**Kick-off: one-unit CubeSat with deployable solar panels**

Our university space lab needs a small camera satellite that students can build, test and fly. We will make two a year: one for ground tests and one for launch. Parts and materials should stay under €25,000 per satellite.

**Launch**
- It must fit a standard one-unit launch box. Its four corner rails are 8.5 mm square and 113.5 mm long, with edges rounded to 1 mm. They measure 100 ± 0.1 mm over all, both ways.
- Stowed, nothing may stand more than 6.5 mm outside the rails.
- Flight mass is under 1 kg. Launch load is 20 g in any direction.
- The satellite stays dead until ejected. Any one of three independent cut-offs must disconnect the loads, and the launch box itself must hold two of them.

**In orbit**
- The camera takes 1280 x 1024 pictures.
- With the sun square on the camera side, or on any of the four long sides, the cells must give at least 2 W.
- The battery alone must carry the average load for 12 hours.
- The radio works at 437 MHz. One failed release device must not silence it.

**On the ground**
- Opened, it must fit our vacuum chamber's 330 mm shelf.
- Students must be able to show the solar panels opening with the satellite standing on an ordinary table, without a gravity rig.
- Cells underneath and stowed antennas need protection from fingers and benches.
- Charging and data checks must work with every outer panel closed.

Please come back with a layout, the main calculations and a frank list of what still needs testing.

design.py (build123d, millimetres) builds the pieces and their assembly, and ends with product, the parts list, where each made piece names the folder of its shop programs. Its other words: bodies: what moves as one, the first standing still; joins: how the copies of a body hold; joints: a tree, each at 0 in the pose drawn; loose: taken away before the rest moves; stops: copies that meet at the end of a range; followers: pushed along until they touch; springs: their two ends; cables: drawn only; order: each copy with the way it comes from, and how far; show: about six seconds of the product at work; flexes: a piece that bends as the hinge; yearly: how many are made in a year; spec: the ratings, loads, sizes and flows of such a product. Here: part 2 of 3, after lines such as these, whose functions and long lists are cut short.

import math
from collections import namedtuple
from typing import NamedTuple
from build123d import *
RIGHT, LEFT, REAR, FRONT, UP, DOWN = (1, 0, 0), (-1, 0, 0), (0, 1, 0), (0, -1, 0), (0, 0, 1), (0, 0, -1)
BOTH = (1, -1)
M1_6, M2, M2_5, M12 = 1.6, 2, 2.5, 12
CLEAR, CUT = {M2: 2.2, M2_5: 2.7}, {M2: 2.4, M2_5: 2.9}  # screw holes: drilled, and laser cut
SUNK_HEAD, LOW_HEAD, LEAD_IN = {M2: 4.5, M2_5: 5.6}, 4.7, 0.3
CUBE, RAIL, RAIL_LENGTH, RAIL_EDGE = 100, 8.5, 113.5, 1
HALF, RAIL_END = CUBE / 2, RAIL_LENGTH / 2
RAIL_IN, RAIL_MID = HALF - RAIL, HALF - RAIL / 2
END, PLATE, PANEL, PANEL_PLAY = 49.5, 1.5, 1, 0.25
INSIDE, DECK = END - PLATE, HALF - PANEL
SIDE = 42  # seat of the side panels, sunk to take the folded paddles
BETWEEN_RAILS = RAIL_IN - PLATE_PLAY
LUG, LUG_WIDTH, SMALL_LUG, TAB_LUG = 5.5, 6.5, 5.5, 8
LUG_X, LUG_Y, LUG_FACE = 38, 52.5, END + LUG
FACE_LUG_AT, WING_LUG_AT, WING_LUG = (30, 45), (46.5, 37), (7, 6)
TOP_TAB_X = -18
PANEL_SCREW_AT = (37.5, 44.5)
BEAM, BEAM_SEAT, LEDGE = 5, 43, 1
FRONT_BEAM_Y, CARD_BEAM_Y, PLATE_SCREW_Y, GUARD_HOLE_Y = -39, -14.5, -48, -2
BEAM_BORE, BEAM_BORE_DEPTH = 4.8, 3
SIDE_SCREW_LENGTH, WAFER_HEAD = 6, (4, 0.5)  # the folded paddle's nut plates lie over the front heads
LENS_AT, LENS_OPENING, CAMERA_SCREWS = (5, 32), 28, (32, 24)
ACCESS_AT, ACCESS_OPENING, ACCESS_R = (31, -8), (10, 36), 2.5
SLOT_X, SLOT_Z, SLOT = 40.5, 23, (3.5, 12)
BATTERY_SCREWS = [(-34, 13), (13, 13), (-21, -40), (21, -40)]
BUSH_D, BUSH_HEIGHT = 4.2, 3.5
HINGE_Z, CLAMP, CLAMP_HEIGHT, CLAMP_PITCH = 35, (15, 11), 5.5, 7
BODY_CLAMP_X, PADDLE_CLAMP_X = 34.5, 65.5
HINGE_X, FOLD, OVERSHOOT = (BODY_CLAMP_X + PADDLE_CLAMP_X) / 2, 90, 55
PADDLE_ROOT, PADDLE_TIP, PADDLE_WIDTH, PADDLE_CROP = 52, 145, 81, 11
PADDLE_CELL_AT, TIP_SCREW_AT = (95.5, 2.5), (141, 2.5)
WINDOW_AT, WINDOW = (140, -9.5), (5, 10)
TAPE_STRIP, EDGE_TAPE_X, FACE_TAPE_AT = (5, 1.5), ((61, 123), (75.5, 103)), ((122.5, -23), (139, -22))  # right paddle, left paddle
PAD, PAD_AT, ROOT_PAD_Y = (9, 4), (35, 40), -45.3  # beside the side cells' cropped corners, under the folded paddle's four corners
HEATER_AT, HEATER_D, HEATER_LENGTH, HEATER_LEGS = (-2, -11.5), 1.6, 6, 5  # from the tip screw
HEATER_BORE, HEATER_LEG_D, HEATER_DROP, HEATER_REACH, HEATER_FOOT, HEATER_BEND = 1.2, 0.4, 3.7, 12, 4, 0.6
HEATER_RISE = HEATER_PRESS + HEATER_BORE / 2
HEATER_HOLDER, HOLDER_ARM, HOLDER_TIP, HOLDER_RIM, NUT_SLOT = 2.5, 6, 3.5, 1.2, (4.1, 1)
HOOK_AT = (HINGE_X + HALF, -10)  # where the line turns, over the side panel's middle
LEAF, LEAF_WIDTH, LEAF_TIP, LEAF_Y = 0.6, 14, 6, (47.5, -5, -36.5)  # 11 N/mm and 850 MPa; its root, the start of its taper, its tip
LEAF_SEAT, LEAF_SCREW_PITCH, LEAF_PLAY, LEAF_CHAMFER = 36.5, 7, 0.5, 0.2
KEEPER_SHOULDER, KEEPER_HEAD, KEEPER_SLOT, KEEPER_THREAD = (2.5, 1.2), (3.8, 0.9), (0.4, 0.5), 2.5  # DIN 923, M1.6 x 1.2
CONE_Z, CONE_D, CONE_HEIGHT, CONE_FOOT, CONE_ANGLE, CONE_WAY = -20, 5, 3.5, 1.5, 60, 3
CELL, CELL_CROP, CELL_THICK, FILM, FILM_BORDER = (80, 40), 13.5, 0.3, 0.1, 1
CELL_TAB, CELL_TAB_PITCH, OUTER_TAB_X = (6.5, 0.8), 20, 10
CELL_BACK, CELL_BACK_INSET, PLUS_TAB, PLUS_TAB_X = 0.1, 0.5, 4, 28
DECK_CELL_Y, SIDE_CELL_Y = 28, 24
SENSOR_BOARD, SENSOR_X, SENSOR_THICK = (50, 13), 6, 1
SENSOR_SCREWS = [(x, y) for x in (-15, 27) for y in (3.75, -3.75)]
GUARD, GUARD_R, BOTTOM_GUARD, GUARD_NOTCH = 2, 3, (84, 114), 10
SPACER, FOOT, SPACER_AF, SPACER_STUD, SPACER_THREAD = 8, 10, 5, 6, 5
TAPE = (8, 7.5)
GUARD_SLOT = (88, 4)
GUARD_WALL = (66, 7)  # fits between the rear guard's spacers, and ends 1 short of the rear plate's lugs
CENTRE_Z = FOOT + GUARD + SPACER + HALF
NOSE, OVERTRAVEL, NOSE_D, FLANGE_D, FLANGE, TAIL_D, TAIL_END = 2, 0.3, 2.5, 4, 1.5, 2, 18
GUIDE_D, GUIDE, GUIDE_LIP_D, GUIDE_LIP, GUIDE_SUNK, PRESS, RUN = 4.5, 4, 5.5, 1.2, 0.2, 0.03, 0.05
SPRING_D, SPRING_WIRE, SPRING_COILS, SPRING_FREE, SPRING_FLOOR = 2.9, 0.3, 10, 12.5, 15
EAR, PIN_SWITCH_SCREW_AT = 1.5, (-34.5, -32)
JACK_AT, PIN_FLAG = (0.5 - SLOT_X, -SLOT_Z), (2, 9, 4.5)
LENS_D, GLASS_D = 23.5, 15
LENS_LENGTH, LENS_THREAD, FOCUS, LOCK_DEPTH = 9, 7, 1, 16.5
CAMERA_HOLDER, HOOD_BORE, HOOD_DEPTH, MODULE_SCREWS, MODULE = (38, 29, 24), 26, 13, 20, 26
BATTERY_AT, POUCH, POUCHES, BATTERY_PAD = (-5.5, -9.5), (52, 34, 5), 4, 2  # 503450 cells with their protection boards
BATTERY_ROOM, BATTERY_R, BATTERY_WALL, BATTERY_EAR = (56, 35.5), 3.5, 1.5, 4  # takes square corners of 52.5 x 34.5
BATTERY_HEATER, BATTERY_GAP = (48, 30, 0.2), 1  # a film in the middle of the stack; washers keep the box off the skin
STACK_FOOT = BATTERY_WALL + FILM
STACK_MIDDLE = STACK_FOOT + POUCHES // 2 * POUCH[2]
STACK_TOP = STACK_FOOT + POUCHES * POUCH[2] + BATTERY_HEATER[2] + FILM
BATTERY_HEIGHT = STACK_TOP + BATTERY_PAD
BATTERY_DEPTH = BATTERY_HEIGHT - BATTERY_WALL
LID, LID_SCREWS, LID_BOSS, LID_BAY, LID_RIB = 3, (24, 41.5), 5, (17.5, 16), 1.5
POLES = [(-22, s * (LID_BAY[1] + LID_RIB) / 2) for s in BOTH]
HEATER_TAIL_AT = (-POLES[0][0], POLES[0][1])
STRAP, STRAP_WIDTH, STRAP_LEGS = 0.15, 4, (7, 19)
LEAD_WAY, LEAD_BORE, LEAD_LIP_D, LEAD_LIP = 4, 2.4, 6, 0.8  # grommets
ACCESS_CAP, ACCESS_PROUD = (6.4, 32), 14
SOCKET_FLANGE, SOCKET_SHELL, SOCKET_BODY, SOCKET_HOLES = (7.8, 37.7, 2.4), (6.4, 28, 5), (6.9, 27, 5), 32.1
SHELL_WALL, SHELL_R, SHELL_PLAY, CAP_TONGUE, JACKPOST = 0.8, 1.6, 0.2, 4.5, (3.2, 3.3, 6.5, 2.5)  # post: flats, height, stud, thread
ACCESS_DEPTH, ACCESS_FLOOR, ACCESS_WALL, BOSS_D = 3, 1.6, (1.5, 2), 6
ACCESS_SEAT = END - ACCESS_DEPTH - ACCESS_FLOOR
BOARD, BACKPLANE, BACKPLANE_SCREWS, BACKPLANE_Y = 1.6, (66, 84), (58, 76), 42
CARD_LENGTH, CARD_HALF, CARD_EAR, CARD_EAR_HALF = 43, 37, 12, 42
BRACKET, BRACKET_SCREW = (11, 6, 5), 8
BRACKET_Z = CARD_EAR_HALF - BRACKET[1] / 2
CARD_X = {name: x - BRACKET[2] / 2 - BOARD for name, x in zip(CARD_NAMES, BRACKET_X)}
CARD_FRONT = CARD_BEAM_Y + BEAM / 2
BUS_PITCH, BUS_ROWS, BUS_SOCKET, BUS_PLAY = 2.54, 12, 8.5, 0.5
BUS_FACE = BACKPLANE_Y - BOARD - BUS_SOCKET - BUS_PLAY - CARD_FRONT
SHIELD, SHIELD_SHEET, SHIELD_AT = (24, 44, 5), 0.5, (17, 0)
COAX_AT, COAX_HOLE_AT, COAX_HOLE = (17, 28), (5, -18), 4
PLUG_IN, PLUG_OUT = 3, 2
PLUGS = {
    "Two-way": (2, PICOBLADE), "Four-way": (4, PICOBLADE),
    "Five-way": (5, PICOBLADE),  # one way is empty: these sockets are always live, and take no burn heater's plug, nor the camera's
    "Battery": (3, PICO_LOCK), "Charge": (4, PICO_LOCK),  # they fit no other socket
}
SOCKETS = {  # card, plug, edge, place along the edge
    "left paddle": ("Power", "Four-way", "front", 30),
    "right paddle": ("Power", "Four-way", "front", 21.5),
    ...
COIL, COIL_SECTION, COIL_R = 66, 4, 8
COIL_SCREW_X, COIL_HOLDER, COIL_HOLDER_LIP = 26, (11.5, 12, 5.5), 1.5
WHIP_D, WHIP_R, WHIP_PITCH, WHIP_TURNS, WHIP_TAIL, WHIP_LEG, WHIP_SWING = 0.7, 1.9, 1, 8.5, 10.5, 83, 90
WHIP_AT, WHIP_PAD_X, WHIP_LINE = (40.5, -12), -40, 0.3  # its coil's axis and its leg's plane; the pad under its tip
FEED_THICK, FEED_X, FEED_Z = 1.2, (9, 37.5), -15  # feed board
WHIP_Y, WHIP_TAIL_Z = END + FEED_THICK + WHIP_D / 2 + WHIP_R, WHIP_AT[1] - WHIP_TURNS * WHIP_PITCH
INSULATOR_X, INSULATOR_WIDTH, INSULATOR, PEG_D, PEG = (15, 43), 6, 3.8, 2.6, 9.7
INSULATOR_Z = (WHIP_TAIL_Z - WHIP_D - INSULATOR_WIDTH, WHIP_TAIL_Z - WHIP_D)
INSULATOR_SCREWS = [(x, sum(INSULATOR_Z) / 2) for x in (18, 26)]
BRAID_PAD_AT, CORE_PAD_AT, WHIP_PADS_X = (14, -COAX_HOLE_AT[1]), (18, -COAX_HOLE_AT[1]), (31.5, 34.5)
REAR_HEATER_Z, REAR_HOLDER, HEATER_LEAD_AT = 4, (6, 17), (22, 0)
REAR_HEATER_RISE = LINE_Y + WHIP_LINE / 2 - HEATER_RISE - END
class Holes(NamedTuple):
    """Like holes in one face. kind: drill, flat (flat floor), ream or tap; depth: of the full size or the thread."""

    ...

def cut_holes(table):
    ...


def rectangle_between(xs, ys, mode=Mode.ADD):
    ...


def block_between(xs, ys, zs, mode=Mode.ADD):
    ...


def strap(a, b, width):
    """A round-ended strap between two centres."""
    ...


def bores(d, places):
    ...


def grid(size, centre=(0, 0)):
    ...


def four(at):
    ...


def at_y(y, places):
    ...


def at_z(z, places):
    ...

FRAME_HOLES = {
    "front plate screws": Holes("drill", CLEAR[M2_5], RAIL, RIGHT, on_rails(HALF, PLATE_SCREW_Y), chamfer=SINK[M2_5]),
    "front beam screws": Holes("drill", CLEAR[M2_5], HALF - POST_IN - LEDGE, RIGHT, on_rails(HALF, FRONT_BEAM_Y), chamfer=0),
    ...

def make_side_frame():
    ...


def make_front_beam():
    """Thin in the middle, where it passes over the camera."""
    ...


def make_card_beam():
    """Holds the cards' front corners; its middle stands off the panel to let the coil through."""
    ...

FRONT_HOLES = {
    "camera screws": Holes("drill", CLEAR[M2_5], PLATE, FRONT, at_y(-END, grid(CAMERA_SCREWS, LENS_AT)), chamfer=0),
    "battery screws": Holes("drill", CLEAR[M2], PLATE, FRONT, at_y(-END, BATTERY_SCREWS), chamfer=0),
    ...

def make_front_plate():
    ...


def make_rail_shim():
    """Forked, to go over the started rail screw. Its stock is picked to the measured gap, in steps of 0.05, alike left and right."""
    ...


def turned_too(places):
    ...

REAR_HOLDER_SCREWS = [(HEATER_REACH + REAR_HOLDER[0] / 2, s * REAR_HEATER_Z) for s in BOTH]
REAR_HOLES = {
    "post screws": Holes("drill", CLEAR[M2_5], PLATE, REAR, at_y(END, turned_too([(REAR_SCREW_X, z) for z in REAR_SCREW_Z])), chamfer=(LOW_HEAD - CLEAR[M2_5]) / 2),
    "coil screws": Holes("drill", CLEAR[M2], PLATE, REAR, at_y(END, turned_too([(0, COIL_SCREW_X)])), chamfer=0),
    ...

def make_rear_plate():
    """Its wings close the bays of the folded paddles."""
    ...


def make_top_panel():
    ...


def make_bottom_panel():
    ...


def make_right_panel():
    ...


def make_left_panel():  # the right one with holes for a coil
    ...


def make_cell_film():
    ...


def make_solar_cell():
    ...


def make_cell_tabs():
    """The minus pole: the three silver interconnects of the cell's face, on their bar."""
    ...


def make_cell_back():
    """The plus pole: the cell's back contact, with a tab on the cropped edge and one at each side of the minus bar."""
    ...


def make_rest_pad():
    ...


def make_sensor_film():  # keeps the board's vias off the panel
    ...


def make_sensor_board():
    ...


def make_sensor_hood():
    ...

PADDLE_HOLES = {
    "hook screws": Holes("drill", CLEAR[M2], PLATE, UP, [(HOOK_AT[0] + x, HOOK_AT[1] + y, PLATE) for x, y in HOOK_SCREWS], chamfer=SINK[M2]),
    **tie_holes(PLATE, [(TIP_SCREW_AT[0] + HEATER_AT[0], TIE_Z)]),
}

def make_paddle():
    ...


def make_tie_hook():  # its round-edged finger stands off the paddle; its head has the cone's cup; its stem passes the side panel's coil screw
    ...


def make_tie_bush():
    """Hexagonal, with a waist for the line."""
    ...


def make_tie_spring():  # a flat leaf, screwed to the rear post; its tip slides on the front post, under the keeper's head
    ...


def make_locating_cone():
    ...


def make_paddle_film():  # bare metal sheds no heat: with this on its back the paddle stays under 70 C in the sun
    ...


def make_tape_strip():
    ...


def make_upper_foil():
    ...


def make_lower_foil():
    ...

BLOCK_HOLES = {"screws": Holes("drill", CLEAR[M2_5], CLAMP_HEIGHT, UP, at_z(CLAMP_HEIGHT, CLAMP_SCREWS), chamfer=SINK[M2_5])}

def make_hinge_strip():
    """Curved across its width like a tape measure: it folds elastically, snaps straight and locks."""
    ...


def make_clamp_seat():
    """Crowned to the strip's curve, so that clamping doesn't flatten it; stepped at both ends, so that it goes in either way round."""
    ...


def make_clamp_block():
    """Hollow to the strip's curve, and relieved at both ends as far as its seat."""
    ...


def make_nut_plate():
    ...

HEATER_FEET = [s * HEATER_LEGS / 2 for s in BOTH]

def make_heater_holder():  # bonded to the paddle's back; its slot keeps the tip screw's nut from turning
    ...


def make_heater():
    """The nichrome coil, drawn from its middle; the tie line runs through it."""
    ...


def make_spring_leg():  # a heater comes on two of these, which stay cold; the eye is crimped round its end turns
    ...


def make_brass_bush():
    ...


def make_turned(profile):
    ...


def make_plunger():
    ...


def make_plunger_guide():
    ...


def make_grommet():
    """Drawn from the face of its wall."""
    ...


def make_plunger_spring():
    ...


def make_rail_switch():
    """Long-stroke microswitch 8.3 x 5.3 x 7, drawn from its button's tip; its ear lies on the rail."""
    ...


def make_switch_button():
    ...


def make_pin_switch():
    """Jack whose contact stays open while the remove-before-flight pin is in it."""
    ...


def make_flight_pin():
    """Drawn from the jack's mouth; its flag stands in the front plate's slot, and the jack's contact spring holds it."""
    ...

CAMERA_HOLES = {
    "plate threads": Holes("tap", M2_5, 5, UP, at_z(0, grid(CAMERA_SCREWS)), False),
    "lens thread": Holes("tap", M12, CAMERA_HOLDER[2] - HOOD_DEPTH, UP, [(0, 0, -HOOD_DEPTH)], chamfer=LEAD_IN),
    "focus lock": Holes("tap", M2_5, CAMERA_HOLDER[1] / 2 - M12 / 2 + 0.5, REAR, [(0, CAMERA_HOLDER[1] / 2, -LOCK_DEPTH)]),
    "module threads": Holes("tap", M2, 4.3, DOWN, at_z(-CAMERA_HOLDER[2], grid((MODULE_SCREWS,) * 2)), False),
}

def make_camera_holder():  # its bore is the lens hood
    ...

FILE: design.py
def make_lens_barrel():
    r, top = LENS_D / 2, LENS_LENGTH
    return make_turned([
        (4.5, -LENS_THREAD), (M12 / 2, -LENS_THREAD), (M12 / 2, 0), (r, 0), (r, top - 0.4), (r - 0.4, top), (r - 1, top), (r - 1, top - 1.2),
        (r - 2.5, top - 1.2), (r - 2.5, top - 2), (GLASS_D / 2, top - 3), (GLASS_D / 2, top - 6), (4.5, top - 6),
    ])


def make_lens_glass():
    r, seat = GLASS_D / 2, LENS_LENGTH - 6
    with BuildPart() as glass:
        with BuildSketch(Plane.XZ):
            with BuildLine():
                Polyline((0, seat + 5), (0, seat), (r, seat), (r, seat + 3))
                TangentArc((0, seat + 5), (r, seat + 3), tangent=(1, 0))
            make_face()
        revolve(axis=Axis.Z)
    return glass.part


def make_camera_module():
    with BuildPart() as module:
        with BuildSketch():
            RectangleRounded(MODULE, MODULE, 1.5)
            bores(CLEAR[M2], grid((MODULE_SCREWS,) * 2))
        extrude(amount=-BOARD)
        block_between((-3.8, 3.8), (-3.8, 3.8), (0, 1))  # image sensor
        block_between((-5, 5), (-3, 7), (-BOARD - 1.2, -BOARD))  # JPEG encoder
        block_between((-7.5, -1.5), (-MODULE / 2, -8), (-BOARD - 3, -BOARD))  # lead's plug
    return module.part


BATTERY_EARS = [(x - BATTERY_AT[0], z - BATTERY_AT[1]) for x, z in BATTERY_SCREWS]
BATTERY_HOLES = {
    "lid threads": Holes("tap", M2, 4, DOWN, at_z(-BATTERY_HEIGHT, grid(LID_SCREWS)), False),
    "plate threads": Holes("tap", M2, BATTERY_EAR, UP, at_z(0, BATTERY_EARS)),
}
LID_HOLES = {
    "screws": Holes("drill", CLEAR[M2], LID, DOWN, at_z(-LID, grid(LID_SCREWS))),
    "lead ways": Holes("drill", LEAD_WAY, LID - LID_RIB, DOWN, at_z(LID_RIB - LID, [*POLES, HEATER_TAIL_AT])),
}


def battery_outline(ears=()):
    """The wall with its screw bosses, and ears if any, blended for a 6 mm cutter."""
    wall = [size + 2 * BATTERY_WALL for size in BATTERY_ROOM]
    with BuildSketch() as outline:
        RectangleRounded(*wall, BATTERY_R + BATTERY_WALL)
        with Locations(*grid(LID_SCREWS)):
            Circle(LID_BOSS / 2)
        for x, y in ears:
            root = (max(-wall[0] / 2 + BOSS_D, min(x, wall[0] / 2 - BOSS_D)), math.copysign(wall[1] / 2 - BOSS_D, y))
            strap(root, (x, y), BOSS_D)
        offset(amount=BATTERY_R)
        offset(amount=-BATTERY_R)
    return outline.sketch


def make_battery_box():
    with BuildPart() as box:
        extrude(battery_outline(BATTERY_EARS), amount=BATTERY_EAR, dir=DOWN)
        extrude(battery_outline(), amount=BATTERY_HEIGHT, dir=DOWN)
        with BuildSketch(Plane.XY.offset(-BATTERY_WALL)):
            RectangleRounded(*BATTERY_ROOM, BATTERY_R)
        extrude(amount=-BATTERY_DEPTH, mode=Mode.SUBTRACT)
        chamfer(box.faces().sort_by(Axis.Z)[0].inner_wires()[0].edges(), LEAD_IN)
        cut_holes(BATTERY_HOLES)
    return box.part


def make_battery_lid():  # ribbed, so that the cells can't swell in vacuum
    with BuildPart() as lid:
        extrude(battery_outline(), amount=LID, dir=DOWN)
        with BuildSketch(Plane.XY.offset(-LID)):
            with GridLocations(LID_BAY[0] + LID_RIB, LID_BAY[1] + LID_RIB, 3, 2):
                RectangleRounded(*LID_BAY, BATTERY_R)
        extrude(amount=LID_RIB, mode=Mode.SUBTRACT)
        cut_holes(LID_HOLES)
    return lid.part


def make_battery_cell():
    with BuildPart() as cell:
        with BuildSketch(Plane.YZ):
            RectangleRounded(*POUCH[1:], 1, align=(Align.CENTER, Align.MAX))
        extrude(amount=POUCH[0] / 2, both=True)
    return cell.part


def make_battery_heater():  # its tail rises past the cells' ends and takes the lead
    (length, width, thick), end = BATTERY_HEATER, POUCH[0] / 2
    ys, rise = [HEATER_TAIL_AT[1] + s * STRAP_WIDTH / 2 for s in BOTH], STACK_TOP - STACK_MIDDLE
    with BuildPart() as heater:
        with BuildSketch():
            RectangleRounded(length, width, 2)
            rectangle_between((0, end), ys)
        extrude(amount=-thick)
        block_between((end, end + thick), ys, (0, -rise - thick))
        block_between((end - STRAP_LEGS[0], end), ys, (-rise, -rise - thick))
    return heater.part


def make_battery_washer():
    with BuildPart() as washer:
        with BuildSketch():
            Circle(BOSS_D / 2)
            Circle(CLEAR[M2] / 2, mode=Mode.SUBTRACT)
        extrude(amount=BATTERY_GAP)
    return washer.part


def make_battery_liner():  # adhesive film: one holds the cells to the floor, one lies under the straps
    with BuildPart() as liner:
        with BuildSketch():
            RectangleRounded(POUCH[0] - 0.5, POUCH[1], BATTERY_R)
        extrude(amount=FILM)
    return liner.part


def make_battery_strap():  # joins like poles of the four cells and takes a lead
    tab, leg = STRAP_LEGS
    with BuildPart() as strip:
        with BuildSketch(Plane.XZ) as section:
            Polygon((0, 0), (0, leg), (-STRAP, leg), (-STRAP, -STRAP), (tab, -STRAP), (tab, 0), align=None)
            for corner, r in (((0, 0), STRAP), ((-STRAP, -STRAP), 2 * STRAP)):
                fillet(section.vertices().sort_by_distance(corner)[0], r)
        extrude(amount=STRAP_WIDTH / 2, both=True)
    return strip.part


PAD_SHEET = 3  # squeezed to BATTERY_PAD by the lid


def make_battery_pad():
    with BuildPart() as pad:
        with BuildSketch():
            RectangleRounded(*POUCH[:2], BATTERY_R)
            with Locations(*[(x + math.copysign(LEAD_LIP_D / 2, x), y) for x, y in (*POLES, HEATER_TAIL_AT)]):  # room for the grommets and the leads' joints
                SlotCenterToCenter(LEAD_LIP_D, LEAD_LIP_D + 1, mode=Mode.SUBTRACT)
        extrude(amount=-PAD_SHEET)
    return pad.part


def shell_cavity(grip=0):
    with BuildSketch() as cavity:
        RectangleRounded(*[size - 2 * SHELL_WALL + grip for size in SOCKET_SHELL[:2]], SHELL_R - SHELL_WALL + grip / 2)
    return cavity.sketch


def make_access_socket():  # drawn from the face of its flange; its D shape and contacts are left out
    with BuildPart() as socket:
        with BuildSketch():
            RectangleRounded(*SOCKET_FLANGE[:2], 1)
            bores(CLEAR[M2], [(0, s * SOCKET_HOLES / 2) for s in BOTH])
        extrude(amount=-SOCKET_FLANGE[2])
        with BuildSketch(Plane.XY.offset(-SOCKET_FLANGE[2])):
            RectangleRounded(*SOCKET_BODY[:2], SHELL_R)
        extrude(amount=-SOCKET_BODY[2])
        with BuildSketch():
            RectangleRounded(*SOCKET_SHELL[:2], SHELL_R)
            add(shell_cavity(), mode=Mode.SUBTRACT)
        extrude(amount=SOCKET_SHELL[2])
    return socket.part


def make_access_cap():
    """Drawn from the socket's mouth."""
    height = END + ACCESS_PROUD - ACCESS_SEAT - SOCKET_SHELL[2]
    with BuildPart() as cap:
        with BuildSketch():
            RectangleRounded(*ACCESS_CAP, 1)
        extrude(amount=height)
        chamfer(cap.edges().group_by(Axis.Z)[-1], 0.8)
        with Locations((0.8, 0, height)):  # the seam of its two half shells
            Box(0.5, ACCESS_CAP[1], 0.6, mode=Mode.SUBTRACT)
        extrude(shell_cavity(PRESS), amount=CAP_TONGUE, dir=DOWN)
    return cap.part


# ---------------------------------------------------------------- boards and coils, all

COAX_HOLES = turned_too([COAX_HOLE_AT])
CARD_SCREWS = [(BRACKET_SCREW, s * BRACKET_Z) for s in BOTH]
BRACKET_HOLES = {
    "card thread": Holes("tap", M2, BRACKET[2], DOWN, [(BRACKET_SCREW, 0, 0)]),
    "beam thread": Holes("tap", M2, 4, LEFT, [(0, 0, BRACKET[2] / 2)], False),
}


def make_backplane():
    with BuildPart() as board:
        with BuildSketch():
            RectangleRounded(*BACKPLANE, 2)
            bores(CLEAR[M2_5], grid(BACKPLANE_SCREWS))
            bores(COAX_HOLE, COAX_HOLES)
        extrude(amount=BOARD)
    return board.part


def make_card():
    """One outline for all four cards; the steps in its top and bottom edge are the harness's channels."""
    with BuildPart() as board:
        with BuildSketch() as outline:
            rectangle_between((0, CARD_LENGTH), (-CARD_HALF, CARD_HALF))
            rectangle_between((0, CARD_EAR), (-CARD_EAR_HALF, CARD_EAR_HALF))
            fillet(outline.vertices(), 1)
            bores(CLEAR[M2], CARD_SCREWS)
        extrude(amount=BOARD)
    return board.part


def make_card_bracket():
    with BuildPart() as bracket:
        with BuildSketch():
            with Locations((BRACKET[0] / 2, 0)):
                RectangleRounded(*BRACKET[:2], 0.5)
        extrude(amount=BRACKET[2])
        cut_holes(BRACKET_HOLES)
    return bracket.part


def make_radio_shield():
    """A can with four walls folded down from its lid, inside radius one thickness."""
    length, width, height = SHIELD
    t = SHIELD_SHEET
    with BuildPart() as shield:
        for plane, across, along in ((Plane.XZ, length, width), (Plane.YZ, width, length)):
            with BuildSketch(plane) as section:
                rectangle_between((-across / 2, across / 2), (0, height))
                fillet(section.vertices().group_by(Axis.Y)[-1], 2 * t)
                with Locations((0, -t)):
                    RectangleRounded(across - 2 * t, 2 * height, t, mode=Mode.SUBTRACT)
            extrude(amount=along / 2 - 2 * t, both=True)
    return shield.part


def make_bus_header():
    """Right-angle pin header, 2 x 12 at 2.54; drawn from the face that meets the socket."""
    p, pin = BUS_PITCH, 0.64
    with BuildPart() as header:
        block_between((-p, 0), (-BUS_ROWS * p / 2, BUS_ROWS * p / 2), (0, 2 * p))
        for row in range(BUS_ROWS):
            ys = [(row - (BUS_ROWS - 1) / 2) * p + s * pin / 2 for s in BOTH]
            for z, foot in ((p / 2, -4.04), (1.5 * p, -4.04 - p)):
                block_between((foot - pin / 2, 6), ys, (z - pin / 2, z + pin / 2))
                block_between((foot - pin / 2, foot + pin / 2), ys, (0, z))
    return header.part


def make_bus_socket():
    with BuildPart() as socket:
        with BuildSketch():
            Rectangle(2 * BUS_PITCH, BUS_ROWS * BUS_PITCH)
        extrude(amount=BUS_SOCKET)
        with BuildSketch(Plane.XY.offset(BUS_SOCKET)):
            with GridLocations(BUS_PITCH, BUS_PITCH, 2, BUS_ROWS):
                Rectangle(0.7, 0.7)
        extrude(amount=-6.5, mode=Mode.SUBTRACT)
    return socket.part


def plug_section(kind, grip=0):
    """A rib off the middle keys the plug."""
    ways, series = PLUGS[kind]
    half, height, wall = (ways - 1) * series.pitch / 2 + 1 + grip / 2, series.height, series.wall
    with BuildSketch(Plane.XZ) as section:
        rectangle_between((-half, half), (wall, height - 1.6 * wall))
        rectangle_between((half - 0.8, half), (wall, height - 0.8 * wall))
    return section.sketch


def make_socket(kind):
    """Right-angle header, drawn from its mouth, which faces -y."""
    ways, series = PLUGS[kind]
    half = (ways - 1) * series.pitch / 2 + series.rim
    with BuildPart() as socket:
        block_between((-half, half), (0, series.depth), (0, series.height))
        extrude(plug_section(kind), amount=-PLUG_IN, mode=Mode.SUBTRACT)
    return socket.part


def make_plug(kind):
    with BuildPart() as plug:
        extrude(plug_section(kind, PRESS), amount=-PLUG_IN)
        extrude(plug_section(kind, PRESS), amount=PLUG_OUT)
    return plug.part


def make_coax_socket():
    with BuildPart() as socket:
        block_between((-1.3, 1.3), (-1.3, 1.3), (0, 0.35))
        Cylinder(1, 1.25, align=(Align.CENTER, Align.CENTER, Align.MIN))
    return socket.part


def make_coax_plug():
    with BuildPart() as plug:
        with Locations((0, 0, 0.35)):
            Cylinder(1.4, 2, align=(Align.CENTER, Align.CENTER, Align.MIN))
        block_between((1, 4), (-0.8, 0.8), (0.8, 2.35))
        Hole(1 - PRESS / 2, 1.25)
    return plug.part


def make_coil():
    with BuildPart() as coil:
        with BuildSketch():
            RectangleRounded(COIL, COIL, COIL_R)
            offset(amount=-COIL_SECTION, mode=Mode.SUBTRACT)
        extrude(amount=COIL_SECTION)
    return coil.part


COIL_HOLDER_HOLES = {"thread": Holes("tap", M2, COIL_HOLDER[2], DOWN, [(0, 0, 0)])}


def make_coil_holder():
    outer, (length, width, height) = COIL / 2 - COIL_SCREW_X, COIL_HOLDER
    with BuildPart() as holder:
        with BuildSketch():
            with Locations((outer + COIL_HOLDER_LIP - length / 2, 0)):
                RectangleRounded(length, width, 1)
        extrude(amount=height)
        block_between((outer - COIL_SECTION - RUN, outer + RUN), (-width, width), (0, COIL_SECTION), Mode.SUBTRACT)
        cut_holes(COIL_HOLDER_HOLES)
    return holder.part


# ---------------------------------------------------------------- antennas, all

INSULATOR_Y = (END + FEED_THICK, END + FEED_THICK + INSULATOR)
INSULATOR_HOLES = {"screws": Holes("drill", CLEAR[M2], INSULATOR, REAR, at_y(INSULATOR_Y[1], INSULATOR_SCREWS), chamfer=0)}
FEED_SCREWS = [(x, -z) for x, z in INSULATOR_SCREWS]
REAR_HOLDER_HOLES = {
    "screws": Holes("drill", CLEAR[M2], HEATER_HOLDER, UP, at_z(HEATER_HOLDER, [(-x, z) for x, z in REAR_HOLDER_SCREWS]), chamfer=0),
    "heater legs": Holes("drill", HEATER_LEG_D + 0.1, HEATER_FOOT + 0.3, RIGHT, [
        (-HEATER_REACH, s * REAR_HEATER_Z + y, REAR_HEATER_RISE - HEATER_DROP) for s in BOTH for y in HEATER_FEET
    ], False, 0),
}


def make_antenna_insulator():
    """A bar that holds the feed board down; its peg is the mandrel of the whip's coil."""
    with BuildPart() as insulator:
        block_between(INSULATOR_X, INSULATOR_Y, INSULATOR_Z)
        with BuildSketch(Plane.XY.offset(INSULATOR_Z[1])):
            with Locations((WHIP_AT[0], WHIP_Y)):
                Circle(PEG_D / 2)
        extrude(amount=PEG)
        cut_holes(INSULATOR_HOLES)
    return insulator.part


def make_feed_board():
    """Lies on the rear plate; the whip's spring presses its tail down on the pads that it is soldered to."""
    with BuildPart() as board:
        with BuildSketch() as outline:
            rectangle_between(FEED_X, (-FEED_Z, -INSULATOR_Z[0]))
            fillet(outline.vertices(), 0.5)
            bores(CLEAR[M2], FEED_SCREWS)
        extrude(amount=FEED_THICK)
    return board.part


def make_antenna_heater_holder():
    """Drawn from the plate's middle."""
    with BuildPart() as holder:
        with BuildSketch():
            with Locations((-HEATER_REACH - REAR_HOLDER[0] / 2, 0)):
                RectangleRounded(*REAR_HOLDER, 1)
        extrude(amount=HEATER_HOLDER)
        cut_holes(REAR_HOLDER_HOLES)
    return holder.part


def make_antenna_whip():
    """Tail, coil and leg, as stowed. The coil's axis is z, and the tail lies at z = 0."""
    top = WHIP_TURNS * WHIP_PITCH
    with BuildPart() as whip:
        with BuildLine() as path:
            Line((-WHIP_TAIL, -WHIP_R, 0), (0, -WHIP_R, 0))
            add(Rot(0, 0, -90) * Edge.make_helix(WHIP_PITCH, top, WHIP_R))
            Line((0, WHIP_R, top), (-WHIP_LEG, WHIP_R, top))
        with BuildSketch(Plane((-WHIP_TAIL, -WHIP_R, 0), z_dir=RIGHT)):
            Circle(WHIP_D / 2)
        sweep(path=path.line)
    return whip.part

# ---------------------------------------------------------------- ground guards

def make_bottom_guard():
    with BuildPart() as guard:
        with BuildSketch():
            RectangleRounded(*BOTTOM_GUARD, GUARD_R)
            with Locations(*[(0, s * BOTTOM_GUARD[1] / 2) for s in BOTH]):  # the driver's way to the panel's tab screws
                SlotCenterToCenter(GUARD_NOTCH / 2, GUARD_NOTCH, rotation=90, mode=Mode.SUBTRACT)
            bores(CUT[M2_5], four((LUG_X, LUG_Y)))
        extrude(amount=GUARD)
    return guard.part


def make_rear_guard():
    with BuildPart() as guard:
        with BuildSketch():
            RectangleRounded(CUBE, CUBE, GUARD_R)
            bores(CUT[M2_5], four(WING_LUG_AT))
            with GridLocations(0, -2 * WHIP_AT[1], 1, 2):  # the whips rise through these when their release is tried
                SlotOverall(*GUARD_SLOT, mode=Mode.SUBTRACT)
        extrude(amount=GUARD)
    return guard.part


def make_guard_wall():  # stands on the rear guard's inner face, along its edge, and keeps fingers off the antennas
    with BuildPart() as wall:
        with BuildSketch():
            Rectangle(*GUARD_WALL)
        extrude(amount=GUARD)
    return wall.part


def make_amber_tape():
    with BuildPart() as tape:
        with BuildSketch():
            Rectangle(*TAPE)
        extrude(amount=FILM)
    return tape.part


# ---------------------------------------------------------------- standard parts

CAP_HEAD = {M2: (3.8, 2, 1.5), M2_5: (4.5, 2.5, 2)}  # ISO 4762: diameter, height, key
WASHER = (5.2, 0.5)


def make_screw(d, length, head, key):
    """head: (radius, z) corners from the shank to the top."""
    top = head[-1][1]
    with BuildPart() as screw:
        add(make_turned([(0, -length), (0.38 * d, -length), (d / 2, 0.12 * d - length), *head, (0, top)]))
        with BuildSketch(Plane.XY.offset(top)):
            RegularPolygon(key / 2, 6, major_radius=False)
        extrude(amount=-0.44 * d, mode=Mode.SUBTRACT)
    return screw.part


def make_cap_screw(d, length, washer=(0, 0)):
    across, high, key = CAP_HEAD[d]
    under = [(washer[0] / 2, 0), (washer[0] / 2, washer[1])] * bool(washer[1])
    top = washer[1] + high
    return make_screw(d, length - washer[1], [(d / 2, 0), *under, (across / 2, washer[1]), (across / 2, top - 0.2), (across / 2 - 0.2, top)], key)


def make_sunk_screw(d, length):
    return make_screw(d, length, [(d / 2, (d - SUNK_HEAD[d]) / 2), (SUNK_HEAD[d] / 2, 0)], {M2: 1.3, M2_5: 1.5}[d])


LOW_LAND = 0.4  # DIN 965: the rim above the cone, which stands proud of the plate


def make_low_screw(length):
    return make_screw(M2_5, length - LOW_LAND, [(M2_5 / 2, (M2_5 - LOW_HEAD) / 2), (LOW_HEAD / 2, 0), (LOW_HEAD / 2, LOW_LAND)], 1.5)


def make_set_screw(length):
    return make_screw(M2_5, length, [(M2_5 / 2, 0)], 1.3)


def make_pan_screw(length):
    return make_screw(M2, length, [(M2 / 2, 0), (2, 0), (2, 0.7), (1.2, 1.6)], 1.3)


def make_side_screw():
    across, high = WAFER_HEAD
    return make_screw(M2, SIDE_SCREW_LENGTH, [(M2 / 2, 0), (across / 2, 0), (across / 2, high)], 1.3)


def make_keeper_screw():
    (shoulder, length), (head, high), (width, deep) = KEEPER_SHOULDER, KEEPER_HEAD, KEEPER_SLOT
    top = length + high
    with BuildPart() as screw:
        add(make_turned([
            (0, -KEEPER_THREAD), (M1_6 / 2, -KEEPER_THREAD), (M1_6 / 2, 0), (shoulder / 2, 0), (shoulder / 2, length), (head / 2, length), (head / 2, top), (0, top),
        ]))
        block_between((-width / 2, width / 2), (-head, head), (top - deep, top), Mode.SUBTRACT)
    return screw.part


def make_nut():
    with BuildPart() as nut:
        with BuildSketch():
            RegularPolygon(2, 6, major_radius=False)
            Circle(M2 / 2, mode=Mode.SUBTRACT)
        extrude(amount=1.6)
    return nut.part


def make_spacer(d, flats, length, stud, depth):
    with BuildPart() as spacer:
        with BuildSketch():
            RegularPolygon(flats / 2, 6, major_radius=False)
        extrude(amount=length)
        Cylinder(d / 2, stud, align=(Align.CENTER, Align.CENTER, Align.MAX))
        with Locations((0, 0, length)):
            Hole(d / 2, depth)
    return spacer.part


# ---------------------------------------------------------------- places

CENTRE = Pos(0, 0, CENTRE_Z)
HALVES = [CENTRE, CENTRE * Rot(0, 180, 0)]  # right and left; for beams and decks, top and bottom
FLIP = Rot(180, 0, 0)
FORWARD = Plane.XZ.location  # x, up, toward the lens
FACES = [half * FORWARD * Pos(0, 0, END) for half in HALVES]
BEHIND_FACE = CENTRE * FORWARD * Pos(0, 0, INSIDE)
REAR_FACE = CENTRE * Plane((0, END, 0), LEFT, REAR).location
TOP, BOTTOM = [half * Pos(0, 0, DECK) for half in HALVES]
SENSORS = TOP * Pos(0, 0, PANEL + FILM)
RIGHT_SIDE, LEFT_SIDE = [half * Rot(0, 90, 0) * Pos(0, 0, SIDE) for half in HALVES]
SHIM_PLACES = [half * Plane((BETWEEN_RAILS, PLATE_SCREW_Y, s * RAIL_MID), (0, s, 0), RIGHT).location for half in HALVES for s in BOTH]
CELL_PLACES = [
    *[panel * Rot(0, 0, turn) * Pos(0, y, PANEL) for panel, y in ((TOP, DECK_CELL_Y), (BOTTOM, DECK_CELL_Y), (RIGHT_SIDE, SIDE_CELL_Y), (LEFT_SIDE, SIDE_CELL_Y)) for turn in (0, 180)],
    *[face * Pos(*PADDLE_CELL_AT) * Rot(0, 0, 180) for face in FACES],
]
CLAMP_PLACES = [face * Pos(x, s * HINGE_Z) for x in (BODY_CLAMP_X, PADDLE_CLAMP_X) for face in FACES for s in BOTH]
TIP_PLACES = [face * Pos(*TIP_SCREW_AT) for face in FACES]
HOLDER_PLACES = [tip * Pos(0, 0, -PLATE) for tip in TIP_PLACES]
HEATER_PLACES = [*[tip * Pos(*HEATER_AT, HEATER_RISE) for tip in TIP_PLACES], *[REAR_FACE * Pos(0, s * REAR_HEATER_Z, REAR_HEATER_RISE) for s in BOTH]]
TIE_BUSH_PLACES = [*TIP_PLACES, *[CENTRE * at for at in REAR_HOLES["tie bush threads"].over()]]
LEAF_PLACES = [side * Pos(-HOOK_AT[1], 0, LEAF_SEAT - LEAF - SIDE) for side in (RIGHT_SIDE, LEFT_SIDE)]
CONE_PLACES = [side * Pos(-CONE_Z, 0, PANEL) for side in (RIGHT_SIDE, LEFT_SIDE)]
BUSH_PLACES = [FACES[0] * Pos(*at) for at in BATTERY_SCREWS]
PADDLE_PLACES = [face * Pos(0, 0, -PLATE) for face in FACES]
PAD_PLACES = [
    side * Pos(s * PAD_AT[0], y, PANEL) * Rot(0, 0, s * turn) for side in (RIGHT_SIDE, LEFT_SIDE) for y, turn in ((PAD_AT[1], -45), (ROOT_PAD_Y, 0)) for s in BOTH
] + [REAR_FACE * Pos(-s * WHIP_PAD_X, s * WHIP_AT[1]) * Rot(0, 0, 90) for s in BOTH]
TAPE_PLACES = [  # on each paddle: two on the top edge, one on the face
    face * place for face, s, xs, at, under in zip(FACES, BOTH, EDGE_TAPE_X, FACE_TAPE_AT, (FILM, 0))
    for place in [*[Pos(x, s * PADDLE_WIDTH / 2, -PLATE / 2) * Rot(-90 * s, 0, 0) for x in xs], Pos(*at, under) * Rot(0, 0, 90)]
]
PLUNGER_PLACES = [half * place for half in HALVES for place in FRAME_HOLES["guide lips"].over()]
SWITCH_PLACES = [half * Pos(RAIL_MID, RAIL_END - TAIL_END, RAIL_MID) for half in HALVES]
CAMERA = BEHIND_FACE * Pos(*LENS_AT)
BATTERY = BEHIND_FACE * Pos(*BATTERY_AT, -BATTERY_GAP)
POUCH_DEPTHS = [STACK_FOOT + k * POUCH[2] + BATTERY_HEATER[2] * (k >= POUCHES // 2) for k in range(POUCHES)]
ACCESS = BEHIND_FACE * Pos(*ACCESS_AT, ACCESS_SEAT - INSIDE)
JACKPOST_PLACES = [ACCESS * Pos(0, s * SOCKET_HOLES / 2) for s in BOTH]
FLIGHT_PIN = BEHIND_FACE * Pos(*JACK_AT)
BACKPLANE_PLACE = CENTRE * FORWARD * Pos(0, 0, -BACKPLANE_Y)
CARDS = {name: CENTRE * Plane((x, CARD_FRONT, 0), REAR, RIGHT).location for name, x in CARD_X.items()}
BRACKET_PLACES = [card * Pos(0, z, BOARD) for card in CARDS.values() for _, z in CARD_SCREWS]
COAX_PLACES = [CARDS["Radio"] * Pos(COAX_AT[0], -s * COAX_AT[1], BOARD) for s in BOTH]
COIL_PLACES = [(LEFT_SIDE * FLIP, PANEL), (CENTRE * Plane((0, INSIDE, 0), UP, FRONT).location, PLATE), (BOTTOM * FLIP, PANEL)]  # with the wall's thickness
COIL_HOLDER_PLACES = [(coil * Rot(0, 0, turn) * Pos(COIL_SCREW_X, 0), wall) for coil, wall in COIL_PLACES for turn in (0, 180)]
WHIP_PLACES = [half * Pos(WHIP_AT[0], WHIP_Y, WHIP_TAIL_Z) for half in HALVES]
FEED_PLACES = [half * Plane((0, END, 0), RIGHT, REAR).location for half in HALVES]
BOTTOM_SPACERS = [CENTRE * Pos(x, y, -HALF) * FLIP for x, y in four((LUG_X, LUG_Y))]
SPACER_PLACES = [*BOTTOM_SPACERS, *[REAR_FACE * Pos(*at, LUG) for at in four(WING_LUG_AT)]]
GUARD_WALL_PLACES = [REAR_FACE * Rot(0, 0, turn) * Pos(0, HALF, LUG + SPACER - GUARD_WALL[1] / 2) * Rot(90, 0, 0) for turn in (0, 90, 180, 270)]
DECK_SCREWS = [
    half * place for half, x in zip(HALVES, (TOP_TAB_X, 0)) for place in [Pos(*at, HALF) for at in [*four(PANEL_SCREW_AT), (x, -LUG_Y), (0, LUG_Y)]]
]


def series_of(name):
    return PLUGS[SOCKETS[name][1]][1]


def socket_on_card(name):
    """Where a socket's mouth lies on its card, and how it is turned."""
    (_, _, edge, along), inset = SOCKETS[name], series_of(name).inset
    return {"front": (inset, along, -90), "top": (along, CARD_HALF - inset, 180), "bottom": (along, inset - CARD_HALF, 0)}[edge]


def socket_place(name):
    x, y, turn = socket_on_card(name)
    return CARDS[SOCKETS[name][0]] * Pos(x, y, BOARD) * Rot(0, 0, turn)


SOCKETS_OF = {kind: [name for name, row in SOCKETS.items() if row[1] == kind] for kind in PLUGS}

if __name__ == "__main__":
    side_frame, front_beam, card_beam, card = make_side_frame(), make_front_beam(), make_card_beam(), make_card()
    film, solar_cell, cell_tabs, cell_back, rest_pad = make_cell_film(), make_solar_cell(), make_cell_tabs(), make_cell_back(), make_rest_pad()
    hook, tie_bush, paddle_film, tape_strip = make_tie_hook(), make_tie_bush(), make_paddle_film(), make_tape_strip()
    paddle, upper_foil, lower_foil, strip = make_paddle(), make_upper_foil(), make_lower_foil(), make_hinge_strip()
    seat, block, nut_plate, bush = make_clamp_seat(), make_clamp_block(), make_nut_plate(), make_brass_bush()
    heater_holder, heater, battery_cell, tape = make_heater_holder(), make_heater(), make_battery_cell(), make_amber_tape()
    plunger, guide, spring, switch, button = make_plunger(), make_plunger_guide(), make_plunger_spring(), make_rail_switch(), make_switch_button()
    bracket, bus_header, bus_socket, coil, coil_holder = make_card_bracket(), make_bus_header(), make_bus_socket(), make_coil(), make_coil_holder()
    sockets, plugs = {kind: make_socket(kind) for kind in PLUGS}, {kind: make_plug(kind) for kind in PLUGS}
    coax_socket, coax_plug, battery_strap, grommet = make_coax_socket(), make_coax_plug(), make_battery_strap(), make_grommet()
    insulator, whip, liner, low_screw = make_antenna_insulator(), make_antenna_whip(), make_battery_liner(), make_low_screw(6)
    feed_board, washer, jackpost, guard_wall = make_feed_board(), make_battery_washer(), make_spacer(M2, *JACKPOST), make_guard_wall()
    spacer, foot = [make_spacer(M2_5, SPACER_AF, length, SPACER_STUD, SPACER_THREAD) for length in (SPACER, FOOT)]
    nut, hook_screw, tie_spring, cone, spring_leg = make_nut(), make_sunk_screw(M2, 4), make_tie_spring(), make_locating_cone(), make_spring_leg()
    pan, keeper_screw, rail_shim = {length: make_pan_screw(length) for length in (4, 5, 6, 8)}, make_keeper_screw(), make_rail_shim()
    m2, side_screw = {length: make_cap_screw(M2, length) for length in (4, 5, 6, 8, 10)}, make_side_screw()
    m2_5 = {length: make_cap_screw(M2_5, length) for length in (6, 10, 16)}
    sunk, sems = {length: make_sunk_screw(M2_5, length) for length in (10, 12)}, make_cap_screw(M2_5, 6, WASHER)
    assembly = Compound(children=[
        *[half * side_frame for half in HALVES],  # Side frame
        *[half * Pos(0, FRONT_BEAM_Y) * front_beam for half in HALVES],  # Front beam
        *[half * Pos(0, CARD_BEAM_Y) * card_beam for half in HALVES],  # Card beam
        *[half * at * m2_5[16] for half in HALVES for at in FRAME_HOLES["front beam screws"].over(-BEAM_BORE_DEPTH)],  # Front beam screw
        *[half * at * m2_5[10] for half in HALVES for at in FRAME_HOLES["card beam screws"].over(-BEAM_BORE_DEPTH)],  # Card beam screw
        CENTRE * make_front_plate(),  # Front plate-1
        *[half * at * sunk[12] for half in HALVES for at in FRAME_HOLES["front plate screws"].over()],  # Rail screw
        *[at * rail_shim for at in SHIM_PLACES],  # Rail shim
        CENTRE * make_rear_plate(),  # Rear plate-1
        *[CENTRE * at * low_screw for at in REAR_HOLES["post screws"].over()],  # Rear plate screw
        TOP * make_top_panel(),  # Top panel-1
        BOTTOM * make_bottom_panel(),  # Bottom panel-1
        RIGHT_SIDE * make_right_panel(),  # Right panel-1
        LEFT_SIDE * make_left_panel(),  # Left panel-1
        *[at * sems for at in DECK_SCREWS],  # Deck screw
        *[half * at * side_screw for half in HALVES for at in FRAME_HOLES["side panel threads"].over(PANEL)],  # Side screw
        *[at * film for at in CELL_PLACES],  # Cell film
        *[at * Pos(0, 0, FILM) * solar_cell for at in CELL_PLACES],  # Solar cell
        *[at * Pos(0, 0, FILM) * cell_tabs for at in CELL_PLACES],  # Cell tabs
        *[at * Pos(0, 0, FILM) * cell_back for at in CELL_PLACES],  # Cell back
        *[at * rest_pad for at in PAD_PLACES],  # Rest pad
        TOP * Pos(0, 0, PANEL) * make_sensor_film(),  # Sensor film-1
        SENSORS * make_sensor_board(),  # Sensor board-1
        SENSORS * Pos(0, 0, SENSOR_THICK) * make_sensor_hood(),  # Sensor hood-1
        *[SENSORS * Pos(*at, SENSOR_THICK) * m2[4] for at in SENSOR_SCREWS],  # Sensor screw
        *[TOP * Pos(*at) * FLIP * nut for at in SENSOR_SCREWS],  # Sensor nut
        *[at * paddle for at in PADDLE_PLACES],  # Paddle
        *[at * Pos(0, 0, -FILM) * paddle_film for at in PADDLE_PLACES],  # Paddle film
        *[at * Pos(*HOOK_AT) * hook for at in PADDLE_PLACES],  # Tie hook
        *[at * hole * hook_screw for at in PADDLE_PLACES for hole in PADDLE_HOLES["hook screws"].over()],  # Hook screw
        *[face * upper_foil for face in FACES],  # Upper foil
        *[face * lower_foil for face in FACES],  # Lower foil
        *[at * tape_strip for at in TAPE_PLACES],  # Tape strip
        *[face * Pos(HINGE_X, s * HINGE_Z) * strip for face in FACES for s in BOTH],  # Hinge strip
        *[at * seat for at in CLAMP_PLACES],  # Clamp seat
        *[at * block for at in CLAMP_PLACES],  # Clamp block
        *[at * hole * sunk[10] for at in CLAMP_PLACES for hole in BLOCK_HOLES["screws"].over()],  # Clamp screw
        *[at * Pos(0, 0, -PLATE) * nut_plate for at in CLAMP_PLACES[4:]],  # Nut plate
        *[at * heater_holder for at in HOLDER_PLACES],  # Heater holder
        *[at * heater for at in HEATER_PLACES],  # Heater
        *[at * Pos(0, y) * spring_leg for at in HEATER_PLACES for y in HEATER_FEET],  # Spring leg
        REAR_FACE * make_antenna_heater_holder(),  # Antenna heater holder-1
        *[REAR_FACE * at * pan[6] for at in REAR_HOLDER_HOLES["screws"].over()],  # Heater screw
        *[at * Pos(0, 0, NUT_SLOT[1] - HEATER_HOLDER) * FLIP * Rot(0, 0, 90) * nut for at in HOLDER_PLACES],  # Heater nut
        *[at * tie_bush for at in TIE_BUSH_PLACES],  # Tie bush
        *[at * Pos(0, 0, BUSH_HEIGHT) * m2[8] for at in TIE_BUSH_PLACES],  # Bush screw
        *[at * tie_spring for at in LEAF_PLACES],  # Tie spring
        *[half * at * pan[5] for half in HALVES for at in FRAME_HOLES["tie spring threads"].over(LEAF)],  # Tie spring screw
        *[half * at * keeper_screw for half in HALVES for at in FRAME_HOLES["keeper thread"].over()],  # Keeper screw
        *[at * cone for at in CONE_PLACES],  # Locating cone
        *[at * Pos(0, 0, -PANEL) * FLIP * pan[4] for at in CONE_PLACES],  # Cone screw
        *[at * bush for at in BUSH_PLACES],  # Brass bush
        *[at * Pos(0, 0, BUSH_HEIGHT) * m2[10] for at in BUSH_PLACES],  # Battery screw
        *[at * plunger for at in PLUNGER_PLACES],  # Plunger
        *[at * guide for at in PLUNGER_PLACES],  # Plunger guide
        *[at * Pos(0, 0, -SPRING_FLOOR) * spring for at in PLUNGER_PLACES],  # Plunger spring
        *[at * switch for at in SWITCH_PLACES],  # Rail switch
        *[at * button for at in SWITCH_PLACES],  # Switch button
        CENTRE * make_pin_switch(),  # Flight pin switch-1
        FLIGHT_PIN * make_flight_pin(),  # Flight pin-1
        *[half * at * m2[5] for half in HALVES for at in FRAME_HOLES["switch thread"].over(EAR)],  # Switch screw
        CENTRE * FRONT_HOLES["pin switch thread"].over(EAR)[0] * m2[5],  # Switch screw-3
        CAMERA * make_camera_holder(),  # Camera holder-1
        CAMERA * Pos(0, 0, FOCUS - HOOD_DEPTH) * make_lens_barrel(),  # Lens barrel-1
        CAMERA * Pos(0, 0, FOCUS - HOOD_DEPTH) * make_lens_glass(),  # Lens glass-1
        CAMERA * CAMERA_HOLES["focus lock"].over(M12 / 2 + 8 - CAMERA_HOLDER[1] / 2)[0] * make_set_screw(8),  # Focus screw-1
        CAMERA * Pos(0, 0, -CAMERA_HOLDER[2]) * make_camera_module(),  # Camera module-1
        *[CAMERA * at * m2[5] for at in CAMERA_HOLES["module threads"].over(BOARD)],  # Module screw
        *[CENTRE * at * sems for at in FRONT_HOLES["camera screws"].over()],  # Camera screw
        BATTERY * make_battery_box(),  # Battery box-1
        *[BATTERY * Pos(*at) * washer for at in BATTERY_EARS],  # Battery washer
        *[BATTERY * Pos(0, 0, -depth) * liner for depth in (STACK_FOOT, STACK_TOP)],  # Battery liner
        *[BATTERY * Pos(0, 0, -depth) * battery_cell for depth in POUCH_DEPTHS],  # Battery cell
        BATTERY * Pos(0, 0, -STACK_MIDDLE) * make_battery_heater(),  # Battery heater-1
        *[BATTERY * Pos(-POUCH[0] / 2, y + s * STRAP_WIDTH / 2, -STACK_TOP) * battery_strap for s, (_, y) in zip(BOTH, POLES)],  # Battery strap
        BATTERY * Pos(0, 0, PAD_SHEET - BATTERY_HEIGHT) * make_battery_pad(),  # Battery pad-1
        BATTERY * Pos(0, 0, -BATTERY_HEIGHT) * make_battery_lid(),  # Battery lid-1
        *[BATTERY * at * m2[6] for at in BATTERY_HOLES["lid threads"].over(LID)],  # Lid screw
        *[BATTERY * Pos(0, 0, -BATTERY_HEIGHT) * at * grommet for at in LID_HOLES["lead ways"].over()],  # Grommet
        *[CENTRE * at * grommet for at in REAR_HOLES["lead ways"].over()],  # Grommet
        ACCESS * make_access_socket(),  # Access socket-1
        ACCESS * Pos(0, 0, SOCKET_SHELL[2]) * make_access_cap(),  # Access cap-1
        *[at * Pos(0, 0, ACCESS_FLOOR) * jackpost for at in JACKPOST_PLACES],  # Jackpost
        *[at * Pos(0, 0, -SOCKET_FLANGE[2]) * FLIP * nut for at in JACKPOST_PLACES],  # Jackpost nut
        BACKPLANE_PLACE * make_backplane(),  # Backplane-1
        *[CENTRE * at * m2_5[6] for at in REAR_HOLES["backplane threads"].over(BOARD)],  # Backplane screw
        *[BACKPLANE_PLACE * Pos(x + BOARD + BUS_PITCH, 0, BOARD) * bus_socket for x in CARD_X.values()],  # Bus socket
        CARDS["Radio"] * card,  # Radio card-1
        CARDS["Attitude"] * card,  # Attitude card-1
        CARDS["Power"] * card,  # Power card-1
        CARDS["Computer"] * card,  # Computer card-1
        *[at * Pos(BUS_FACE, 0, BOARD) * bus_header for at in CARDS.values()],  # Bus header
        *[at * bracket for at in BRACKET_PLACES],  # Card bracket
        *[at * BRACKET_HOLES["card thread"].over(BOARD)[0] * m2[6] for at in BRACKET_PLACES],  # Card screw
        *[at * BRACKET_HOLES["beam thread"].over(BEAM)[0] * m2[8] for at in BRACKET_PLACES],  # Bracket screw
        CARDS["Radio"] * Pos(*SHIELD_AT, BOARD) * make_radio_shield(),  # Radio shield-1
        *[at * coax_socket for at in COAX_PLACES],  # Coax socket
        *[at * coax_plug for at in COAX_PLACES],  # Coax plug
        *[socket_place(name) * sockets["Two-way"] for name in SOCKETS_OF["Two-way"]],  # Two-way socket
        *[socket_place(name) * plugs["Two-way"] for name in SOCKETS_OF["Two-way"]],  # Two-way plug
        *[socket_place(name) * sockets["Four-way"] for name in SOCKETS_OF["Four-way"]],  # Four-way socket
        *[socket_place(name) * plugs["Four-way"] for name in SOCKETS_OF["Four-way"]],  # Four-way plug
        *[socket_place(name) * sockets["Five-way"] for name in SOCKETS_OF["Five-way"]],  # Five-way socket
        *[socket_place(name) * plugs["Five-way"] for name in SOCKETS_OF["Five-way"]],  # Five-way plug
        socket_place("battery") * sockets["Battery"],  # Battery socket-1
        socket_place("battery") * plugs["Battery"],  # Battery plug-1
        socket_place("access") * sockets["Charge"],  # Charge socket-1
        socket_place("access") * plugs["Charge"],  # Charge plug-1
        *[at * coil for at, _ in COIL_PLACES],  # Attitude coil
        *[at * coil_holder for at, _ in COIL_HOLDER_PLACES],  # Coil holder
        *[at * Pos(0, 0, -wall) * FLIP * pan[6] for at, wall in COIL_HOLDER_PLACES],  # Coil screw
        *[half * insulator for half in HALVES],  # Antenna insulator
        *[at * feed_board for at in FEED_PLACES],  # Feed board
        *[half * at * pan[8] for half in HALVES for at in INSULATOR_HOLES["screws"].over()],  # Insulator screw
        *[at * whip for at in WHIP_PLACES],  # Antenna whip
        *[at * spacer for at in SPACER_PLACES],  # Guard spacer
        *[at * Pos(0, 0, SPACER + GUARD) * foot for at in SPACER_PLACES],  # Guard foot
        Pos(0, 0, FOOT) * make_bottom_guard(),  # Bottom guard-1
        REAR_FACE * Pos(0, 0, LUG + SPACER) * make_rear_guard(),  # Rear guard-1
        *[at * guard_wall for at in GUARD_WALL_PLACES],  # Guard wall
        Pos(1 - LUG_X, -LUG_Y - SPACER_AF / 2, FOOT + GUARD + TAPE[1] / 2) * FORWARD * tape,  # Amber tape-1
        Pos(TAPE[0] - 1 - LUG_X, -LUG_Y + 1, FOOT + GUARD) * tape,  # Amber tape-2
    ])


# ---------------------------------------------------------------- harness

def lead(d, finish, *corners, moving=None):
    """A cable through corners in satellite coordinates, bent at 3.4 d. moving: a body, and how many of the last corners it carries."""
    points = [Vector(corner) + Vector(0, 0, CENTRE_Z) for corner in corners]
    ways = [(b - a).normalized() for a, b in zip(points, points[1:])]
    stations = [(0, points[0], ways[0])]
    for k, (come, go) in enumerate(zip(ways, ways[1:]), 1):
        half, r = math.radians(come.get_angle(go)) / 2, 3.4 * d
        arc = [(points[k] - come * r * math.tan(half), come), (points[k] + go * r * math.tan(half), go)]
        if half > 0.4:
            arc.insert(1, (points[k] + (go - come).normalized() * r * (1 / math.cos(half) - 1), (come + go).normalized()))
        stations += [(k, *station) for station in arc]
    stations.append((len(ways), points[-1], ways[-1]))
    body, carried = moving or ("bus", 0)
    through = [[body if k >= len(points) - carried else "bus", list(point), list(way)] for k, point, way in stations]
    return {"d": d, "finish": finish, "through": through}


def on(place, *corners):
    """Corners in a piece's own coordinates, turned into the satellite's."""
    return [tuple((CENTRE.inverse() * place * Pos(*corner)).position) for corner in corners]

def plug(name, out=4.3):
    """The back of a plug, and the first corner of its lead."""
    return on(socket_place(name), *[(0, -PLUG_OUT - step, series_of(name).height / 2) for step in (0, out)])


def from_front(name, x, pin=0):
    """Out of a plug at the cards' front, pin pitches above its middle, and across the wiring bay to x."""
    back, corner = shifted(plug(name), z=pin * series_of(name).pitch)
    return back, corner, (x, *corner[1:])


def shifted(corners, x=0, z=0):
    return [(a + x, b, c + z) for a, b, c in corners]


def other_half(*corners):
    return [(-x, y, -z) for x, y, z in corners]


def cell_wires(panel, cell_y):
    """From the end of a panel's lead to both poles of both its cells."""
    edge, start = cell_y - CELL[1] / 2, PANEL_LEAD[-1]
    return [wire for s in BOTH for wire in (
        lead(0.6, DARK, *on(panel, start, (-17.5, s * (edge - 1.5), start[2]), (-CELL_TAB_PITCH, s * (edge - 0.2), ON_MINUS))),
        lead(0.6, RED, *on(panel, start, (-20, s * (edge - 2), ON_PLUS), (-25, s * (edge - 1.2), ON_PLUS), (-PLUS_TAB_X, s * (edge - 0.4), ON_PLUS))),
    )]


def paddle_wires(side, half, *minus, on_bus=0):
    """From the end of a paddle's lead to the cell's two poles and the heater's two legs.

    minus: the black wire's way to the cell's straight edge; on_bus: how many of its corners lie before the hinge.
    """
    wires = [
        (0.7, RED, [PADDLE_LEAD_END, (82, ON_PADDLE, -21.3), (PADDLE_CELL_AT[0] - OUTER_TAB_X, ON_PADDLE, PADDLE_CELL_AT[1] - CELL[1] / 2 - 0.4)]),
        *[(0.7, FOIL, [PADDLE_LEAD_END, *core]) for core in HEATER_CORES],
        *[(0.5, RED, wire) for wire in HEATER_WIRES],  # through the window to the heater's legs
    ]
    bar = [(70, ON_PADDLE, 25.5), (PADDLE_CELL_AT[0] - CELL_TAB_PITCH, ON_PADDLE, PADDLE_CELL_AT[1] + CELL[1] / 2 + 0.2)]
    return [
        *[lead(d, finish, *on(half, *way), moving=(f"{side} paddle", len(way))) for d, finish, way in wires],
        lead(0.7, DARK, *minus, *on(half, *bar), moving=(f"{side} paddle", len(minus) + len(bar) - on_bus)),
    ]


def to_battery(at, y, aside=0):
    """Through a grommet of the lid to what lies y over the stack."""
    return [(BATTERY_AT[0] + at[0], depth, BATTERY_AT[1] + at[1] + aside) for depth in (BAY_Y, STACK_TOP + y + BATTERY_GAP - INSIDE)]


WHITE, RED, DARK, FOIL, LINE, COAX = "white plastic", "#b3261e plastic", "black plastic", "chrome", "#e8e4d8 plastic", "#c9a27a plastic"
BAY_Y = plug("battery heater")[1][1]  # the wiring bay, between the battery and the cards
ON_PADDLE, ON_PLUS, ON_MINUS = -END - FILM - 0.7, PANEL + FILM + CELL_BACK + 0.3, PANEL + 2 * FILM + CELL_THICK + 0.3
ON_SENSORS = PANEL + FILM + SENSOR_THICK + 0.3
PANEL_LEAD = [(0, 0, -5), (-11, 0, 1.9), (-15, 0, 1.9)]
PADDLE_LEAD_END = (62, ON_PADDLE - 0.1, -22.5)
HEATER_CORES = [shifted([(76, ON_PADDLE, -24), (86, ON_PADDLE, -35), (131, ON_PADDLE, -35), (131, ON_PADDLE, -16)], step, -step) for step in (0, 1.5)]
HEATER_WIRES = [
    [core[-1], (134.5, -END - 0.5, z - 1.5), (WINDOW_AT[0] - WINDOW[0] / 2 + 0.3, -END - 0.5, z), (TIP_SCREW_AT[0] + HEATER_AT[0] - HEATER_LEG_D, -INSIDE, z)]
    for core, z in zip(HEATER_CORES, [TIP_SCREW_AT[1] + HEATER_AT[1] + foot for foot in HEATER_FEET])
]
RIGHT_LOOP = [(SLOT_X, -53.5, 24.5), (48, -53.5, 6), (49.5, -53, -21.5)]
LEFT_LOOP = [(-SLOT_X, -53.5, 24.5), (-55, -53, 20)]
ON_FEED = END + FEED_THICK + 0.6
COAX_X = CARD_X["Radio"] + BOARD + 1.6
COAX_FEED = [*[(COAX_HOLE_AT[0], y, COAX_HOLE_AT[1]) for y in (35.5, 54)], *[(x, ON_FEED, COAX_HOLE_AT[1]) for x in (BRAID_PAD_AT[0] - 2, CORE_PAD_AT[0])]]
HEATER_FORK, OVER_HOLDER = (HEATER_LEAD_AT[0], 52.5, HEATER_LEAD_AT[1]), END + HEATER_HOLDER + 0.5
